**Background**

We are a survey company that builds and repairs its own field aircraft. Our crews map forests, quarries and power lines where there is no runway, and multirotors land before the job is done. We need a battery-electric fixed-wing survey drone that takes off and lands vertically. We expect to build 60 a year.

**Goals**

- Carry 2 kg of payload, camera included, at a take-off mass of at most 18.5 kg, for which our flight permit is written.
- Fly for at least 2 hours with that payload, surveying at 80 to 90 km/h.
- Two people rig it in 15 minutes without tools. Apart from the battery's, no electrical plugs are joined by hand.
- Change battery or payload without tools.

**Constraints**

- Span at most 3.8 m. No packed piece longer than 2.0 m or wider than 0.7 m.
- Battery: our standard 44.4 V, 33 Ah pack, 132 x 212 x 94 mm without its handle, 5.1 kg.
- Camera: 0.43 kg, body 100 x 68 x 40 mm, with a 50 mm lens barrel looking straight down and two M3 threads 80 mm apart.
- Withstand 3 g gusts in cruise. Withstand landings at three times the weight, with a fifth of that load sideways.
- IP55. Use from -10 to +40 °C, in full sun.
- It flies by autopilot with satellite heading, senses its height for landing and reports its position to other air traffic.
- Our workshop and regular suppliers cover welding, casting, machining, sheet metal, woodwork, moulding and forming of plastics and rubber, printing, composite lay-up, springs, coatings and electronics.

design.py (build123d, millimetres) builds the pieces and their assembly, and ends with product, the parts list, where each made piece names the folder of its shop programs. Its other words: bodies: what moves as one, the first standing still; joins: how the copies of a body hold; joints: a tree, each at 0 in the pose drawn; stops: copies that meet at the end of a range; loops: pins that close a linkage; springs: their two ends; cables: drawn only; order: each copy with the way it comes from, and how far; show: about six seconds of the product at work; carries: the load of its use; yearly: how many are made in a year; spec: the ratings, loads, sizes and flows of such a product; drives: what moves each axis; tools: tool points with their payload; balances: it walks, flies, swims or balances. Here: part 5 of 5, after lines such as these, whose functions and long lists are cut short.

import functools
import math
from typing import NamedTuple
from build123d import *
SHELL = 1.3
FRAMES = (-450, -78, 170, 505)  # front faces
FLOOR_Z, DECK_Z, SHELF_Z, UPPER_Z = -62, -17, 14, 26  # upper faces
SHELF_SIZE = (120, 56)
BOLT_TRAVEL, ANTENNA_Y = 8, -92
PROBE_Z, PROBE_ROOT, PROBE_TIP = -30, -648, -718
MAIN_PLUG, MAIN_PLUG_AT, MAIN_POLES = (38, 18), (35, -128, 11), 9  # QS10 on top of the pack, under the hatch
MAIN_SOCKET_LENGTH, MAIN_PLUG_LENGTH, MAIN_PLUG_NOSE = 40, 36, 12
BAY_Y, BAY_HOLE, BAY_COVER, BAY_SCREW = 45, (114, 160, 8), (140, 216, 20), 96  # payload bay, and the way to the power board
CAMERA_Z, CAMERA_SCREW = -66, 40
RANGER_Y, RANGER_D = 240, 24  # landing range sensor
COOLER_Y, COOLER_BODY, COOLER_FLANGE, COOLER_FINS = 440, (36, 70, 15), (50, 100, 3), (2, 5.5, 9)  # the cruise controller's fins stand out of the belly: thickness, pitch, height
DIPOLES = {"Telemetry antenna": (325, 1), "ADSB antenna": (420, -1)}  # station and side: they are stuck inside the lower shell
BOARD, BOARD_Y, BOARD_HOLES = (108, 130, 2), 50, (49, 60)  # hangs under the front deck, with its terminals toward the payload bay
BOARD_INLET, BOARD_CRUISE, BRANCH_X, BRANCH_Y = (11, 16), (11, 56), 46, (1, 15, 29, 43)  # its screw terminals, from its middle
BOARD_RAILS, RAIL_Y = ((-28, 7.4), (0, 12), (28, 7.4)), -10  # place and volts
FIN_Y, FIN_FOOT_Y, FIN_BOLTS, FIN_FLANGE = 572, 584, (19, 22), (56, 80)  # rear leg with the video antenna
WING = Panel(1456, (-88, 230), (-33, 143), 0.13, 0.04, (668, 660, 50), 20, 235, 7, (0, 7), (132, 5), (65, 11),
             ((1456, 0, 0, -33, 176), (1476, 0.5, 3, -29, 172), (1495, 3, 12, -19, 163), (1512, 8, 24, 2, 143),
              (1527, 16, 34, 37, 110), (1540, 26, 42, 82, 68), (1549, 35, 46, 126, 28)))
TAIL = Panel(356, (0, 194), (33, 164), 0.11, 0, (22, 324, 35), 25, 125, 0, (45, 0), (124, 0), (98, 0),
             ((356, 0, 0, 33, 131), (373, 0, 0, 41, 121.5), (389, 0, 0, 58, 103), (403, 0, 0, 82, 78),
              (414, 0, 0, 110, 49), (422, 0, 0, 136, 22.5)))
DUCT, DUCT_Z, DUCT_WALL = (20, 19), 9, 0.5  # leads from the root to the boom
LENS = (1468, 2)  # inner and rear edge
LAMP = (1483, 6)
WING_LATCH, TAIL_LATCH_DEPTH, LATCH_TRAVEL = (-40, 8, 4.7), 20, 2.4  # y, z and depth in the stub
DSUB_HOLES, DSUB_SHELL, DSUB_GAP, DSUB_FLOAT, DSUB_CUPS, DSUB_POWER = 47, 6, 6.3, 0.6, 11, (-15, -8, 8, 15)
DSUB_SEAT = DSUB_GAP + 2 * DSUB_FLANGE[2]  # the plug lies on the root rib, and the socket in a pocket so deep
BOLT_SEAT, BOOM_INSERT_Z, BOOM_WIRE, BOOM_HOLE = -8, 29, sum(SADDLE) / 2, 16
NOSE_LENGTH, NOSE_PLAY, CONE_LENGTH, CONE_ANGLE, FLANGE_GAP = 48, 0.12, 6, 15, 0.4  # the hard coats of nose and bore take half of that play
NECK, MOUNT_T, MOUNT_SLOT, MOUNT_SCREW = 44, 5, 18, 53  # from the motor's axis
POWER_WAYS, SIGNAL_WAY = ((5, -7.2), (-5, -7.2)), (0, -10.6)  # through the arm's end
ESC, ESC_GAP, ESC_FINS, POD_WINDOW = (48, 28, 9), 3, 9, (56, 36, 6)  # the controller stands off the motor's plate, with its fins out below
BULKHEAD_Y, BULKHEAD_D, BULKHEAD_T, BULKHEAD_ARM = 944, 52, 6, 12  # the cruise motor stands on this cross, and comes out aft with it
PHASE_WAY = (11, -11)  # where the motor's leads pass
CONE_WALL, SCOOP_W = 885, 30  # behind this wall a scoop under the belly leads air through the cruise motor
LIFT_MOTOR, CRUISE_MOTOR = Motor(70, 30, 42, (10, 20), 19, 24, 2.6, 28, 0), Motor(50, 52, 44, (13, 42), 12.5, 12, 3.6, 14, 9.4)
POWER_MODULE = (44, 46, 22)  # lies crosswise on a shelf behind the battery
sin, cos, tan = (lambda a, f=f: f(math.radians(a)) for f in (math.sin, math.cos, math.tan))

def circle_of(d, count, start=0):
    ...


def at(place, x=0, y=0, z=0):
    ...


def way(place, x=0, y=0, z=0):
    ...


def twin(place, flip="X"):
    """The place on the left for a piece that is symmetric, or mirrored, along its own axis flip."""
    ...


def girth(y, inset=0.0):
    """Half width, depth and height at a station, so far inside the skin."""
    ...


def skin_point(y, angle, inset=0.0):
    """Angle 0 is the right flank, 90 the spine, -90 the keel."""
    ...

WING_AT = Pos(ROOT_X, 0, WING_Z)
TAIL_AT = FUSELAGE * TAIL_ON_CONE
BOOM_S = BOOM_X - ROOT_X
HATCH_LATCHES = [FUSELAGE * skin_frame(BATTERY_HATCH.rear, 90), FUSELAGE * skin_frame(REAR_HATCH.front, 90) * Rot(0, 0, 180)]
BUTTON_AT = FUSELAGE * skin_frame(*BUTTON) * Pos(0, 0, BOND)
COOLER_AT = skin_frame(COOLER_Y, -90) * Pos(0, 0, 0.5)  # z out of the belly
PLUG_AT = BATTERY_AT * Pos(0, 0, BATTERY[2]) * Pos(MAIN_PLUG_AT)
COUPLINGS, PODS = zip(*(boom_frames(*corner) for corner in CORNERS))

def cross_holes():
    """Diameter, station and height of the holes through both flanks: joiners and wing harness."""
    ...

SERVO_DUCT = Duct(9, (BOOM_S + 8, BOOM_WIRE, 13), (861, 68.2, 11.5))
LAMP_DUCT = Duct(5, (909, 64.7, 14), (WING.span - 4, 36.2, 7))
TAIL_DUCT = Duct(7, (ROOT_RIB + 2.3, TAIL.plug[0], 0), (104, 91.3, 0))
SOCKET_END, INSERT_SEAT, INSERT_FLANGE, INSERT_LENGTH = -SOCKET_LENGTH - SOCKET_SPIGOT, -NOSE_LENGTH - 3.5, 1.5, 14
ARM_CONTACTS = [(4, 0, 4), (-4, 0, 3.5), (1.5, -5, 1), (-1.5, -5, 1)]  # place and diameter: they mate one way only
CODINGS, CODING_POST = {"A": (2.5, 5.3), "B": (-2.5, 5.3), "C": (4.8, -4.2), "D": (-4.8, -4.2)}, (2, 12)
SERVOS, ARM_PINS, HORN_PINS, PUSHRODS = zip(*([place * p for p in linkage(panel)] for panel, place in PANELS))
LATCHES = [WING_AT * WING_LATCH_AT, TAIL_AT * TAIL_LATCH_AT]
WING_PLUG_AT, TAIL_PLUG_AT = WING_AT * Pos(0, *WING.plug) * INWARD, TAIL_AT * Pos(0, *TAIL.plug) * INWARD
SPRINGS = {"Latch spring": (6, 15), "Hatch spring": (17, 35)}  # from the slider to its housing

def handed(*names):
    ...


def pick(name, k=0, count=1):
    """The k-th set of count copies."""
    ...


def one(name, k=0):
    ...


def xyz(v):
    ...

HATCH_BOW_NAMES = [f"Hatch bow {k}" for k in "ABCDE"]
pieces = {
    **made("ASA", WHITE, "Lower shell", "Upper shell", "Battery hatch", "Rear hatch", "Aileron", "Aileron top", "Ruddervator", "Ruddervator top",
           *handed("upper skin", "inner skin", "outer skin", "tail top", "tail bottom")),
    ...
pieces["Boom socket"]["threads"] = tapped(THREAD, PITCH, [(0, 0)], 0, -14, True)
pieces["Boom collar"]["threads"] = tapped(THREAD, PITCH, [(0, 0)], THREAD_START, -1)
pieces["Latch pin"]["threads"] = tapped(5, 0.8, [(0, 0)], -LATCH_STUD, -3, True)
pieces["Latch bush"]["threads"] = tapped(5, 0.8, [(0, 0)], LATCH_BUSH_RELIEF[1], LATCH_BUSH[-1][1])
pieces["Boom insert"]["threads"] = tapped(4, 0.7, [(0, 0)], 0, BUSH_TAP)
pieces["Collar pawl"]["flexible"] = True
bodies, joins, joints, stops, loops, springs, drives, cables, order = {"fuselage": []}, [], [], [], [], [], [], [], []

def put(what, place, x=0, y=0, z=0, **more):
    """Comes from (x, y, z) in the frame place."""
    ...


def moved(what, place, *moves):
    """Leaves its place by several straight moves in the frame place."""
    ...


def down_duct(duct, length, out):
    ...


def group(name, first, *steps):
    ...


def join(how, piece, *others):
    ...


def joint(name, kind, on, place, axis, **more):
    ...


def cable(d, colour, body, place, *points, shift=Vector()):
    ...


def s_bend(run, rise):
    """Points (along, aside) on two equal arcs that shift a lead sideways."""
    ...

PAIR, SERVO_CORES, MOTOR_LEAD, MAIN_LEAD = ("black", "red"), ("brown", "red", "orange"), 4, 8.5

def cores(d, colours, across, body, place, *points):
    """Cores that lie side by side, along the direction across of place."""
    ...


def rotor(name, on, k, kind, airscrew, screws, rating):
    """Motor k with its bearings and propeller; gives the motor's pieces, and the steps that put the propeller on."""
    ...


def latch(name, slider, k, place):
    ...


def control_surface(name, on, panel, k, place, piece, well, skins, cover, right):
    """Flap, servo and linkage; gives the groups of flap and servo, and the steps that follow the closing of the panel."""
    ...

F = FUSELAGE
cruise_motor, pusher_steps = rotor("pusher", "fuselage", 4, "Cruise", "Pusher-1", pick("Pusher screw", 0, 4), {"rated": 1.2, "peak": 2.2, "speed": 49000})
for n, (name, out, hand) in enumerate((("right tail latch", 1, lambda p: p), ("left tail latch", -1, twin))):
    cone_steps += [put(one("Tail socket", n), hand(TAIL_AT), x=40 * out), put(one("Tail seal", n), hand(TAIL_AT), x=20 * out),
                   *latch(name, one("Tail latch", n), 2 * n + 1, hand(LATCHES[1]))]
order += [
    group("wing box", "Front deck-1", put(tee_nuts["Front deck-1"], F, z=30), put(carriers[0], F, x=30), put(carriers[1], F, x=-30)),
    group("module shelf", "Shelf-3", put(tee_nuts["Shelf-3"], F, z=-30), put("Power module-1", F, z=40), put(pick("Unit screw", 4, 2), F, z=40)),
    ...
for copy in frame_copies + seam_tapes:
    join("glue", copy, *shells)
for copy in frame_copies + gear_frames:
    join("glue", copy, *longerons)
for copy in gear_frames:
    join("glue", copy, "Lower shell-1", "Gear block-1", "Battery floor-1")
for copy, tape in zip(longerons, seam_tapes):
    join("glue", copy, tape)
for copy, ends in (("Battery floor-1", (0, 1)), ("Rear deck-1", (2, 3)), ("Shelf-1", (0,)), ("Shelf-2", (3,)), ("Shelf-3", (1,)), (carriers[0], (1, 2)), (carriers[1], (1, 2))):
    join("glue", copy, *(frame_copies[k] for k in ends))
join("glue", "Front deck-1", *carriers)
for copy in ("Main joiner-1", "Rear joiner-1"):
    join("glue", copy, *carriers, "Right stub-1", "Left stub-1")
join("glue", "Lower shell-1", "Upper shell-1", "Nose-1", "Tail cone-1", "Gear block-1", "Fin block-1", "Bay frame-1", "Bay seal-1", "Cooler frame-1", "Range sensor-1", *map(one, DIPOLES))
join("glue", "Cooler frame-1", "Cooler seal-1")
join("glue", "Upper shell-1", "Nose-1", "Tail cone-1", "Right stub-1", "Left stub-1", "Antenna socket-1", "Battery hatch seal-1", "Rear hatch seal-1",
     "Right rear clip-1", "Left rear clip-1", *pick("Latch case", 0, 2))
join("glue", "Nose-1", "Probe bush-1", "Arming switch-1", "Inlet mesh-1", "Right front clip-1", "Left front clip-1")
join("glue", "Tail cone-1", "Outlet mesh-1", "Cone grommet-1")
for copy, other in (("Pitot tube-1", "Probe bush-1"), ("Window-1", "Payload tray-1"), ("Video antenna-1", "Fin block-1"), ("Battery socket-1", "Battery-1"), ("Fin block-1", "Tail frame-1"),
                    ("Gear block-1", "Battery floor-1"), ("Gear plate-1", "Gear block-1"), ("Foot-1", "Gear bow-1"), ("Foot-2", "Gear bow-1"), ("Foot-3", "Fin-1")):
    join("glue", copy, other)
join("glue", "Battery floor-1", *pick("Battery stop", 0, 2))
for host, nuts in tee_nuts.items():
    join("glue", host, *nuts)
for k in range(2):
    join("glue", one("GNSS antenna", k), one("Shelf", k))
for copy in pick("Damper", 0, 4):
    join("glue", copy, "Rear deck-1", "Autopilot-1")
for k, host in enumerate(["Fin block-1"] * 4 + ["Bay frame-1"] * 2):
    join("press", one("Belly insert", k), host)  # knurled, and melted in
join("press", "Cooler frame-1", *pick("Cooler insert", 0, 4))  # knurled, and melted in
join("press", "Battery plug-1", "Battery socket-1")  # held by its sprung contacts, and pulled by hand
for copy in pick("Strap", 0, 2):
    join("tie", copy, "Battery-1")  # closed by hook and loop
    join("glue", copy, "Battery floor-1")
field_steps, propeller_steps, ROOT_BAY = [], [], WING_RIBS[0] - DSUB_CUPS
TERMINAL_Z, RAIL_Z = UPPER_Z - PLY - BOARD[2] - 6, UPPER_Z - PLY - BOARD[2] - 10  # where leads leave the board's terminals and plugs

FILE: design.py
for n, (side, out) in enumerate((("Right", 1), ("Left", -1))):
    hand, name = (lambda p: p) if out > 0 else twin, side.lower()
    wing, tail, W, T = f"{name} wing", f"{name} tail", hand(WING_AT), hand(TAIL_AT)
    own = lambda piece: f"{side} {piece}-1"
    mine = lambda piece: one(piece, n)

    # Root stub with its socket and latch
    order += [group(f"{name} stub", own("stub"), *latch(f"{wing} latch", mine("Wing latch"), 2 * n, hand(LATCHES[0]))), put(f"@{name} stub", W, x=240 * out),
              put(mine("Wing socket"), W, x=40 * out), put(pick("Socket screw", n, 2), W, x=40 * out), put(mine("Root seal"), W, x=20 * out)]
    join("glue", own("stub"), one("Latch dowel", 2 * n), mine("Root seal"))
    join("glue", one("Latch dowel", 2 * n + 1), "Tail cone-1")
    join("glue", "Tail cone-1", mine("Tail socket"), mine("Tail seal"))

    # Wing
    spars, skins = [mine(f"{p} spar") for p in ("Inner", "Middle", "Outer", "Rear")], [own(f"{p} skin") for p in ("upper", "outer", "inner")]
    (root, a, b), (rib_copy, tape, foam, well) = (mine(f"Wing {p}") for p in ("root rib", "rib A", "rib B")), map(own, ("boom rib", "nose tape", "wing foam", "wing servo frame"))
    liners, plugs, ducts = [own("upper liner"), own("lower liner")], [mine("Outer spar plug"), mine("Rear spar plug")], [mine("Servo duct"), mine("Lamp duct")]
    bodies[wing] = [*spars, *skins, *liners, *plugs, *ducts, root, a, b, rib_copy, tape, foam, *(own(p) for p in ("wing tip", "lens", "saddle")),
                    *(mine(p) for p in ("Wing plug", "Latch pin", "Latch shim", "Latch bush", "Lamp", "Cable duct", "Centre tube", "Boom sleeve", "Boom grommet", "Saddle seal")),
                    *(copy for p in ("Plug screw", "Plug nut") for copy in pick(p, n, 2)),
                    *(copy for p in ("Boom insert", "Boom spacer", "Boom washer", "Boom bolt") for copy in pick(p, n, 4))]
    joint(wing, "slide", "fuselage", hand(WING_AT * Pos(0, *WING.spar)), (out, 0, 0), range=[0, 200], comes_out=True, after={f"{wing} latch": LATCH_TRAVEL},
          holds_by=[mine("Wing latch"), mine("Latch pin")])
    flap_groups, flap_steps = control_surface(f"{name} aileron", wing, WING, 2 * n, WING_AT, "Aileron", well, skins, own("wing cover"), out > 0)
    for copy in (root, a, rib_copy):
        join("glue", copy, spars[0], spars[3], *liners)  # in paste, which also fills the wedge behind a rib
    for copy, *ends in ((mine("Cable duct"), a, rib_copy), (ducts[0], rib_copy, well), (ducts[1], well, b), *zip(plugs, spars[2:]), (mine("Latch bush"), root)):
        join("glue", copy, *ends)
    join("glue", root, mine("Wing plug"), *pick("Plug nut", n, 2))  # the plug is screwed on, and bedded in sealant
    for copy in (b, tape, foam, own("wing tip")):
        join("glue", copy, *skins[:2])
    join("glue", liners[0], skins[0], liners[1], foam)
    join("glue", liners[1], *skins, foam)
    join("glue", spars[1], spars[0], spars[2])
    join("glue", skins[0], *skins[1:])
    join("glue", own("wing tip"), own("lens"), mine("Lamp"))
    join("glue", mine("Centre tube"), own("saddle"), mine("Boom sleeve"), mine("Boom grommet"), *pick("Boom socket", n, 2))
    join("glue", rib_copy, *pick("Boom insert", n, 4))
    join("glue", own("saddle"), mine("Saddle seal"), *pick("Boom spacer", n, 4))
    boom_steps, insert_steps, arm_steps = [], [], []
    for k, (end, airscrew) in enumerate(zip(("front", "rear"), (("CW propeller-1", "CCW propeller-1"), ("CCW propeller-2", "CW propeller-2"))[n]), 2 * n):
        C, P, it = COUPLINGS[k], PODS[k], lambda piece: one(piece, k)
        tube, (plug, socket) = mine(f"{end.title()} arm"), (one(f"Arm {half} {list(CODINGS)[k]}") for half in ("plug", "socket"))
        motor, steps = rotor(f"{name} {end} rotor", wing, k, "Lift", airscrew, pick("Prop screw", k, 4), {"rated": 1.4, "peak": 2.4, "speed": 39000})
        propeller_steps += steps
        bodies[wing] += [tube, plug, socket, *pick("Motor screw", k, 4), *pick("Pod tie screw", k, 3), *(copy for p in ("Controller screw", "Pod screw", "Cable sleeve") for copy in pick(p, k, 2)),
                         *(it(p) for p in ("Boom socket", "Spigot screw", "Collar pawl", "Boom plug", "Boom key", "Boom collar", "Collar ring", "Lip ring", "Arm screw",
                                           "Arm end", "Motor plate", "Fork screw", "Lift controller", "Pod bowl", "Pod rim"))]
        boom_steps += [put(it("Boom socket"), C, z=60), put(it("Collar ring"), C, z=30), put(it("Collar pawl"), C, y=-20), put(it("Spigot screw"), C, y=-30)]
        insert_steps.append(put(socket, C, z=80))
        order.append(group(f"{name} {end} collar", it("Boom collar"), put(it("Lip ring"), C, z=20)))
        order.append(group(f"{name} {end} arm", it("Boom plug"), put(it("Boom key"), C, y=20), put(plug, C, z=-30), put(f"@{name} {end} collar", C, z=70),
                           put(tube, C, z=60), put(it("Arm screw"), C, y=20), put(it("Arm end"), P, y=-40), put(pick("Cable sleeve", k, 2), P, y=-40),
                           put(it("Motor plate"), P, y=-40), put(it("Fork screw"), P, z=30), put(it("Pod rim"), P, z=30), put(motor, P, z=40),
                           put(pick("Motor screw", k, 4), P, z=-30), put(it("Lift controller"), P, z=-30), put(pick("Controller screw", k, 2), P, z=-30),
                           put(it("Pod bowl"), P, z=-40), put(pick("Pod screw", k, 2) + pick("Pod tie screw", k, 3), P, z=-40)))
        arm_steps.append(put(f"@{name} {end} arm", C, z=80))  # it comes off again when its pawl is lifted and its collar unscrewed, but is listed as part of the wing
        join("glue", tube, it("Boom plug"), it("Arm end"), it("Pod rim"))
        join("glue", it("Arm end"), it("Motor plate"), *pick("Cable sleeve", k, 2))
        join("glue", plug, it("Boom plug"))
        join("glue", socket, it("Boom socket"))
        join("glue", it("Boom key"), it("Boom plug"))
        toward = -1 if end == "front" else 1
        for d, colour, contact, beside, pin, way_in in ((MOTOR_LEAD, "red", 8, 2.1, ARM_CONTACTS[0], POWER_WAYS[0]), (MOTOR_LEAD, "black", 15, 2.1, ARM_CONTACTS[1], POWER_WAYS[1]),
                                                        (2, "white", 3, 5.3, (0, -5), SIGNAL_WAY)):
            y0, y1, rise = WING.plug[0] + toward * contact, BOOM_WIRE + toward * beside, -toward * out * pin[0] / 1.9
            cable(d, colour, wing, W, *((s * out, y, z) for s, y, z in (
                *((DSUB_CUPS + along, y0 + aside, WING.plug[1] + (DUCT_Z + rise - WING.plug[1]) * along / ROOT_BAY) for along, aside in s_bend(ROOT_BAY, y1 - y0)),
                *((s, y1, DUCT_Z + rise) for s in (52, 60, BOOM_S - 25)), *((BOOM_S - 14 + (14 + rise) * sin(a), y1, DUCT_Z - 14 + (14 + rise) * cos(a)) for a in (0, 30, 60, 90)),
                *((BOOM_S + rise, y1 + toward * along, z) for along, z in ((0, -12), (0, -20), (3.5, -28.5), (12, -32), (30, -32))))),
                (C, *pin[:2], SOCKET_END - 20), (C, *pin[:2], INSERT_SEAT - INSERT_LENGTH))
            cable(d, colour, wing, C, *((*pin[:2], z) for z in (INSERT_LENGTH - NOSE_LENGTH, 20, 50)),
                  *((P, way_in[0], y, way_in[1]) for y in (110, 75, 66, NECK - 4)), (P, way_in[0], ESC[1] / 2, -10.5))
        for y, colour in zip((-4.2, 0, 4.2), ("red", "yellow", "black")):
            cable(MOTOR_LEAD, colour, wing, P, (24, y, -10), *((26.5 + 7.75 * cos(a), y, -2.25 + 7.75 * sin(a)) for a in (-90, -45, 0, 45, 90)), (20.5, y, 5.5))
    # The leads hang from the wing's hole and are drawn out of the boom's two mouths as the saddle goes on
    order += [group(f"{name} root rib", root, put(mine("Wing plug"), W, x=-30 * out), put(pick("Plug screw", n, 2), W, x=-30 * out), put(pick("Plug nut", n, 2), W, x=30 * out),
                    put(mine("Latch bush"), W, x=30 * out)),
              group(f"{name} boom rib", rib_copy, put(pick("Boom insert", n, 4), W, z=40)), *flap_groups,
              group(f"{name} tip", own("wing tip"), put(mine("Lamp"), W, y=-60), put(own("lens"), W, y=-60)),
              group(f"{name} boom", own("saddle"), put(mine("Centre tube"), W, y=-360), put(mine("Boom sleeve"), W, y=40), put(mine("Boom grommet"), W, z=40),
                    put(mine("Saddle seal"), W, z=20), *boom_steps),
              group(f"{name} upper half", skins[0], put(liners[0], W, z=-40)),
              group(f"{name} lower half", skins[2], put(skins[1], W, x=20 * out), put(liners[1], W, z=40)),
              group(wing, spars[0], put(f"@{name} boom rib", W, x=300 * out), put(mine("Cable duct"), W, x=-400 * out), put(a, W, x=-70 * out), put(f"@{name} root rib", W, x=-40 * out),
                    put(spars[3], W, x=-700 * out), put(spars[1], W, x=120 * out), put(spars[2], W, x=100 * out), put(b, W, x=40 * out), put(plugs, W, x=20 * out),
                    moved(ducts[0], W, down_duct(SERVO_DUCT, 10, out), (0, 0, 50)), moved(well, W, down_duct(SERVO_DUCT, 20, out), (0, 0, 50)),
                    put(ducts[1], W, *down_duct(LAMP_DUCT, 560, out)), moved(f"@{name} lower half", W, (0, -15, -2), (0, 0, -60)), put(tape, W, z=50), put(f"@{name} upper half", W, z=50),
                    {"put": [foam], "in_place": "poured"}, put(f"@{name} tip", W, x=30 * out), *flap_steps, put(mine("Latch shim"), W, x=-30 * out), put(mine("Latch pin"), W, x=-30 * out),
                    put(f"@{name} boom", W, z=-60), put(pick("Boom spacer", n, 4), W, z=-60), put(pick("Boom washer", n, 4), W, z=-30), put(pick("Boom bolt", n, 4), W, z=-70), *insert_steps)]
    # With one wing on, the aircraft leans over; a hand holds that wing until the other is on
    field_steps += [put(f"@{wing}", W, x=200 * out, aside={mine("Wing latch"): xyz(way(W, z=LATCH_TRAVEL))}), *arm_steps]
    in_duct = lambda z: ((DSUB_CUPS, WING.plug[0], 13), (16, WING.plug[0] + 1, z - 2), (28, 78, z), (42, BOOM_WIRE - 1, z), *((s, BOOM_WIRE, z) for s in (50, 60, BOOM_S - 25, BOOM_S - 6)))
    cores(1.4, SERVO_CORES, (0, 1, 0), wing, W, *((s * out, y, z) for s, y, z in (*in_duct(15), (410, 89.6, 13), (440, 88.2, 11.8), (840, 69.2, 10))), (hand(SERVOS[0]), -34 * out, -8, 2.5))
    cores(1.2, PAIR, (0, 1, 0), wing, W, *((s * out, y, z) for s, y, z in (*in_duct(16.6), (410, 89.6, 15.3), (440, 88.2, 14.8), (840, 69.2, 13.8), (885, 66.3, 14.2), (930, 63.6, 13.7),
                                                                 (1420, 37.9, 7.5), (1445, 36.5, 7.1), (1470, 31, 7), (LAMP[0] - 2, 22, 7), (LAMP[0], 14, LAMP[1]), (LAMP[0], LENS[1] + 4, LAMP[1]))))

    # Tail panel
    skins, (root, a, tape), foam, well = [own("tail top"), own("tail bottom")], map(mine, ("Tail root rib", "Tail rib A", "Tail nose tape")), own("tail foam"), own("tail servo frame")
    bodies[tail] = [*skins, root, a, tape, foam, *(mine(p) for p in ("Tail tip", "Tail spar", "Tail spar plug", "Tail duct", "Tail pin", "Tail plug"))]
    joint(tail, "slide", "fuselage", hand(TAIL_AT * Pos(0, *TAIL.spar)), (out, 0, 0), range=[0, 380], comes_out=True, after={f"{tail} latch": LATCH_TRAVEL},
          holds_by=[mine("Tail latch"), mine("Tail pin")])
    flap_groups, flap_steps = control_surface(f"{name} ruddervator", tail, TAIL, 2 * n + 1, TAIL_AT, "Ruddervator", well, skins, own("tail cover"), out > 0)
    for copy in (root, a, tape, foam, mine("Tail tip")):
        join("glue", copy, *skins)
    join("glue", *skins)
    join("glue", mine("Tail spar"), root, a, mine("Tail spar plug"))
    join("glue", mine("Tail duct"), mine("Tail plug"), well)
    join("glue", mine("Tail pin"), root, a)
    join("glue", mine("Tail plug"), root)
    order += [*flap_groups, group(tail, mine("Tail spar"), put(root, T, x=-80 * out), put(a, T, x=180 * out), put(mine("Tail pin"), T, x=-80 * out), put(mine("Tail plug"), T, x=-80 * out),
                                  put(mine("Tail spar plug"), T, x=20 * out), put(mine("Tail duct"), T, *down_duct(TAIL_DUCT, 80, out)), moved(well, T, down_duct(TAIL_DUCT, 20, out), (0, 0, 40)),
                                  put(skins[1], T, z=-40), put(tape, T, z=40), put(skins[0], T, z=40), {"put": [foam], "in_place": "poured"},
                                  put(mine("Tail tip"), T, x=30 * out), *flap_steps)]
    field_steps.append(put(f"@{tail}", T, x=80 * out, aside={mine("Tail latch"): xyz(way(T, z=LATCH_TRAVEL))}))
    cores(1.4, SERVO_CORES, (0, 0, 1), tail, T, (8 * out, TAIL.plug[0], 0), (58 * out, 94.5, 0), (hand(SERVOS[1]), -34 * out, -6, 0))

    # Harness on this side of the fuselage
    socket, cups, (_, hole_y, hole_z) = hand(WING_PLUG_AT), DSUB_SEAT + DSUB_CUPS, cross_holes()[2]
    on_side = lambda *points: [(x * out, y, z) for x, y, z in points]
    for colour, terminal, contact in zip(("black", "red", "red", "black"), BRANCH_Y, DSUB_POWER):
        y0, y1 = BOARD_Y + terminal, hole_y + contact / 2.4 + math.copysign(1, contact) * (abs(contact) - 11.5) / 3
        cable(MOTOR_LEAD, colour, "fuselage", F, *on_side((BRANCH_X, y0, TERMINAL_Z), (54, y0, TERMINAL_Z), (65, y0 + (y1 - y0) / 6, 19), (75, (y0 + y1) / 2, 32),
                                                          (85, y1 + (y0 - y1) / 10, 45), (97, y1, hole_z - 1)), (socket, -contact * out, 0, cups + 5), (socket, -contact * out, 0, cups))
    cable(3.5, "grey", "fuselage", F, *on_side((13, 192, 4), (13, 191, 14), (16, 176, 30), (24, 148, 48), (32, 124, 53), (46, 90, 55), (62, 72, 55), (78, 67, 55.5), (97, hole_y, 55)),
          (socket, 0, 1.2, cups + 5), (socket, 0, 1.2, cups))  # signals
    rail = (BOARD_RAILS[2][0], BOARD_Y + RAIL_Y, RAIL_Z)
    cores(1.6, PAIR, (0, 1, 0), "fuselage", F, *on_side(rail, (29, 42, 4), (38, 54, 2), (54, 68, 6), (68, 70, 11), (81, 68, 27), (89, hole_y, 40), (98, hole_y, 43.5)),
          (socket, 0, -1.8, cups + 5), (socket, 0, -1.8, cups))  # aileron and lamp
    to_tail = lambda up: [*on_side((46, 380, 18 + up), (45, 470, 4 + up), (42, 506, up - 3), (36, 600, up - 6), (22, 715, up - 10), (14, 745, up)),
                          (T, -36 * out, TAIL.plug[0] - 3, up), (T, -16 * out, TAIL.plug[0], up)]
    cores(1.4, PAIR, (1, 0, 0), "fuselage", F, *on_side(rail, (27, 42, 3), (22, 56, -1), (21, 112, -1), (38, 150, 2), (46, 171, 6), (51, 250, 17)), *to_tail(0))  # ruddervator
    cable(1, "orange", "fuselage", F, *on_side((13, 272, 4), (13, 273, 12), (20, 286, 21)), *to_tail(1.5))

# Clips and latches are bonded on while the hatches are pressed shut, which sets the seals' squeeze.
# In use a hatch is unbolted, lifted at that end and drawn out of its clips; it is listed as part of the fuselage
HATCHES = {"Battery hatch": [one(name) for name in HATCH_BOW_NAMES[:3]], "Rear hatch": [one(name) for name in HATCH_BOW_NAMES[3:]]}
order += [put(["Battery hatch seal-1", "Rear hatch seal-1"], F, z=40),
          group("battery", "Battery-1", put("Battery socket-1", F, z=30)),
          {"put": ["@battery"], "path": [xyz(way(F, z=14)), xyz(way(F, y=-52)), xyz(way(F, z=200))]}, {"put": pick("Strap", 0, 2), "in_place": "threaded"},
          {"put": ["Battery plug-1"], "path": [xyz(way(F, y=MAIN_PLUG_NOSE + 2)), xyz(way(F, z=120))]},
          *(group(hatch.lower(), f"{hatch}-1", put(bows, F, z=-40)) for hatch, bows in HATCHES.items()), put("@battery hatch", F, z=60), put("@rear hatch", F, z=60),
          put([f"{name}-1" for name in handed("front clip", "rear clip")], F, z=40)]
for hatch, bows in HATCHES.items():
    join("glue", f"{hatch}-1", *bows)
for k, (name, place) in enumerate(zip(("battery hatch bolt", "rear hatch bolt"), HATCH_LATCHES)):
    bolt, case, spring = one("Hatch bolt", k), one("Latch case", k), one("Hatch spring", k)
    bodies[name] = [bolt]
    joint(name, "slide", "fuselage", place * Pos(0, 10, 1.75), (0, 1, 0), range=[0, BOLT_TRAVEL])
    stops.extend({"joint": name, "at": end, "between": [bolt, case]} for end in (0, BOLT_TRAVEL))
    springs.append({"copy": spring, "from": [name, xyz(at(place, 0, SPRINGS["Hatch spring"][0], 2.3))], "to": ["fuselage", xyz(at(place, 0, SPRINGS["Hatch spring"][1], 2.3))]})
    order += [group(name, case, put(bolt, place, z=-20), put(spring, place, z=-20)), put(f"@{name}", place, z=30)]
order += [*field_steps, *propeller_steps, *pusher_steps]

lead = lambda d, colour, *points: cable(d, colour, "fuselage", F, *points)
supply = lambda d, *points: cores(d, PAIR, (1, 0, 0), "fuselage", F, *points)
on_cooler = lambda x, y, up: (F * COOLER_AT, -x, y, -COOLER_BODY[2] - up)
for pole, colour in ((-1, "red"), (1, "black")):
    x, pin, module_y, module_z = pole * BOARD_INLET[0], pole * 3.6, FRAMES[1] - SHELF_SIZE[1] / 2, UPPER_Z + POWER_MODULE[2] / 2
    lead(MAIN_LEAD, colour, *((PLUG_AT, pole * MAIN_POLES, -MAIN_SOCKET_LENGTH - y, 0) for y in (8, 0)))
    lead(MAIN_LEAD, colour, *((PLUG_AT, pole * MAIN_POLES, MAIN_PLUG_LENGTH + y, 0) for y in (0, 12)), (pole * 10 + 22, -200, 50), (x + 5, -165, 44), (x, -140, module_z + 0.5),
         (x, module_y - POWER_MODULE[0] / 2, module_z))  # with slack to pull the plug, and to lay it over the sill
    lead(MAIN_LEAD, colour, (x, module_y + POWER_MODULE[0] / 2, module_z), (x, -72, module_z - 1), (x, -45, 21), (x, -18, 7), (x, 10, 5), (x, 45, 7), (x, BOARD_Y + BOARD_INLET[1], TERMINAL_Z - 4))
    lead(MOTOR_LEAD, colour, *((pole * BOARD_CRUISE[0], BOARD_Y + BOARD_CRUISE[1] + y, TERMINAL_Z) for y in (0, 10)), (pin + 16, 146, 16), (pin + 30, 171, 18), (pin + 37, 215, 17),
         (pin + 38, 300, 14), (pin + 26, 362, 12), (pin + 17, 395, 0), (pin + 13, 406, -20), *(on_cooler(pin + 8, -26, z) for z in (14, 0)))
for (dx, dz), x, colour in zip(circle_of(4.6, 3, 90), (6, 0, 12), ("yellow", "red", "black")):
    lead(MOTOR_LEAD, colour, *(on_cooler(x, y, z) for y, z in ((22, 0), (22, 5), (27, 16))), (x + 4, 484, -43), (x + 8, 506, -41), (x + 9, 560, -29), (13 + 2 * dx, 620, -14 + dz),
         *((PHASE_WAY[0] + dx, y, PHASE_WAY[1] + dz) for y in (CONE_WALL - 45, CONE_WALL - 10, BULKHEAD_Y, BULKHEAD_Y + CRUISE_MOTOR.stack[0] - 2.5)))
supply(2.2, (0, BOARD_Y + RAIL_Y, RAIL_Z), (0, 42, 4), (0, 54, 1), (0, 108, 2), (16, 145, 6), (28, 171, 9), (29, 200, 10), (28, 286, 10), (28, 300, 8), (28, 304, 2), (28, 304, -1))  # 12 V to the radio
supply(1.6, (32, 304, -1), (33, 303, 5), (35, 293, 6), (39, 268, 2), (40, 256, -10), (40, 250, -26), (42, 206, -48), (30, 171, -56), (28, 110, -54), (28, BAY_Y + 34, -54))  # and on to the camera
lead(2.5, "grey", (-17, -106, 48), (-17, -105, 55), (-17, -92, 63), (-18, -40, 66), (-19, 10, 65), (-12, 130, 56), (-6, 171, 40), (0, 196, 18), (0, 201, 10), (0, 201, 4))  # power module
left_wall = lambda z: ((-89, -385, z), (-92, -300, z), (-92, -170, z), (-84, -100, z + 8), (-81, -74, z + 8), (-90, -30, z + 2), (-97, 60, z),
                       (-90, 140, z + 4), (-81, 171, z + 8), (-68, 195, z + 4))  # clear of the battery's way out, and of the board
from_nose = lambda z: ((-78, -436, z + 13), (-86, -415, z + 4), *left_wall(z))
lead(2.5, "grey", (-42, -471, 26), (-42, -469, 33), (-47, -460, 35), (-62, -448, 29.5), *from_nose(6), (-44, 212, 0), (-30, 214, -4), (-22.5, 214, -4))  # airspeed
lead(2.5, "black", (0, -470, 28), (0, -467, 35), (-10, -456, 41), (-42, -446, 39), (-65, -442, 31), *from_nose(10), (-42, 260, 9), (-32, 292, 10), (-30, 305, 5), (-30, 309, -5))  # front GNSS
lead(2, "grey", (BUTTON_AT, 0, 0, -18), (BUTTON_AT, 0, 0, -26), (-40, -505, -20), (-48, -449, -14), (-62, -436, -8), (-78, -412, 8), *left_wall(14),
     (-44, 222, 2), (-30, 226, -4), (-22.5, 226, -4))  # arming switch
lead(2.5, "black", (0, 528, 28), (0, 525, 35), (-2, 506, 41), (-24, 400, 22), (-30, 357, 6), (-30, 351, -5))  # rear GNSS
cores(3, ("clear", "clear"), (1, 0, 0), "fuselage", F, (-42, -485, 26), (-42, -487, 34), (-40, -503, 41), (-30, -535, 22),
      (-3, -588, -24), (0, -608, PROBE_Z), (0, PROBE_ROOT + 28, PROBE_Z))  # pitot and static hoses
lead(2.5, "black", (28, 358, -1), (27, 360, 8), (14, 378, 16), (-14, 440, 4), (-32, 475, -18), (-22, 506, -40), (-4, 555, -36), (0, 570, -42), (0, FIN_Y, -52))  # video antenna
lead(2.5, "black", (51, 313, -8), (58, 309, -4), (61, 296, 10), (42, 171, 58), (10, -40, 60), (2, -78, 60), (0, -90, 70), (0, ANTENNA_Y, girth(ANTENNA_Y)[2] - 10))  # port for an outside aerial
for (y, side), (x, z) in zip(DIPOLES.values(), ((51, -8), (49, -11))):
    lead(1.4, "black", (side * x, y, z), (side * (x + 9), y, z - 1), (side * (x + 20), y, z - 8), tuple(skin_point(y, side * 75 - 90, SHELL + 0.7)))  # telemetry and ADS-B antennas
lead(2.5, "grey", (22.5, 240, -4), (32, 240, -6), (40, 240, -16), (34, 240, -40), (8, 240, -56), (0, RANGER_Y, round(-girth(RANGER_Y)[1]) + 22))  # range sensor
lead(3, "grey", (22.5, 224, -4), (32, 224, -6), (40, 222, -17), (38, 206, -38), (30, 171, -46), (20, 110, -46), (20, BAY_Y + 34, -46))  # camera
lead(2, "grey", (-8, 279.5, -6), (-10, 290, -8), (-16, 303, -10))  # receiver
lead(2, "grey", (8, 279.5, -6), (10, 288, -8), (14, 298, -9))  # radio
lead(2, "grey", (0, 272, 4), (0, 273, 10), (-1, 284, 15), (-4, 380, 8), (-30, 402, 6), (-36, 409, -1), (-36, 410, -7))  # ADS-B
lead(2, "white", (0, 263, 4), (0, 264, 14), (1, 278, 22), (0, 372, 2), (2, 396, -6), (2, 404, -20), *(on_cooler(-4, -26, z) for z in (14, 0)))  # cruise throttle

LIFT_OFF = {"right front rotor": -1, "right rear rotor": 1, "left front rotor": 1, "left rear rotor": -1}
spun = lambda turns: {name: 360 * turns * sense for name, sense in LIFT_OFF.items()}
steer = lambda roll, right, left: {"right aileron": roll, "left aileron": -roll, "right ruddervator": right, "left ruddervator": left}
PULLED = {"right wing": 185, "left wing": 198, "right tail": 360, "left tail": 270}

product = {
    "name": "VTOL survey aircraft", "yearly": 60, "pieces": pieces, "bodies": bodies, "joins": joins, "joints": joints, "stops": stops, "loops": loops,
    "springs": springs, "drives": drives, "cables": cables, "order": order, "balances": True,  # it flies; at rest it stands on three feet
    "carries": [{"on": ["Payload tray-1"], "newtons": 20}],
    "tools": [{"on": "Payload tray-1", "at": xyz(at(F, 0, BAY_Y, CAMERA_Z)), "payload_kg": 2}],
    "show": [{"move": spun(4), "seconds": 1.5, "steady": True},
             {"move": {**spun(6), "pusher": -720, **steer(20, 25, 25)}, "seconds": 1, "steady": True},
             {"move": {"pusher": -1800, **steer(-20, -25, 25)}, "seconds": 1, "steady": True},
             {"move": {"pusher": -2520, **steer(0, 0, 0)}, "seconds": 0.7, "steady": True},
             {"move": {f"{name} latch": LATCH_TRAVEL for name in PULLED}, "seconds": 0.3},
             {"move": PULLED, "seconds": 1.2}, {"move": dict.fromkeys(PULLED, 0), "seconds": 1}],
    "spec": {"grams": 15530, "size": [3378, None, None], "volts": 44.4, "ip": 55,
             "loads": [{"on": "Motor plate-1", "newtons": 82, "way": [0, 0, 1]}]},  # full thrust of one lift rotor
}
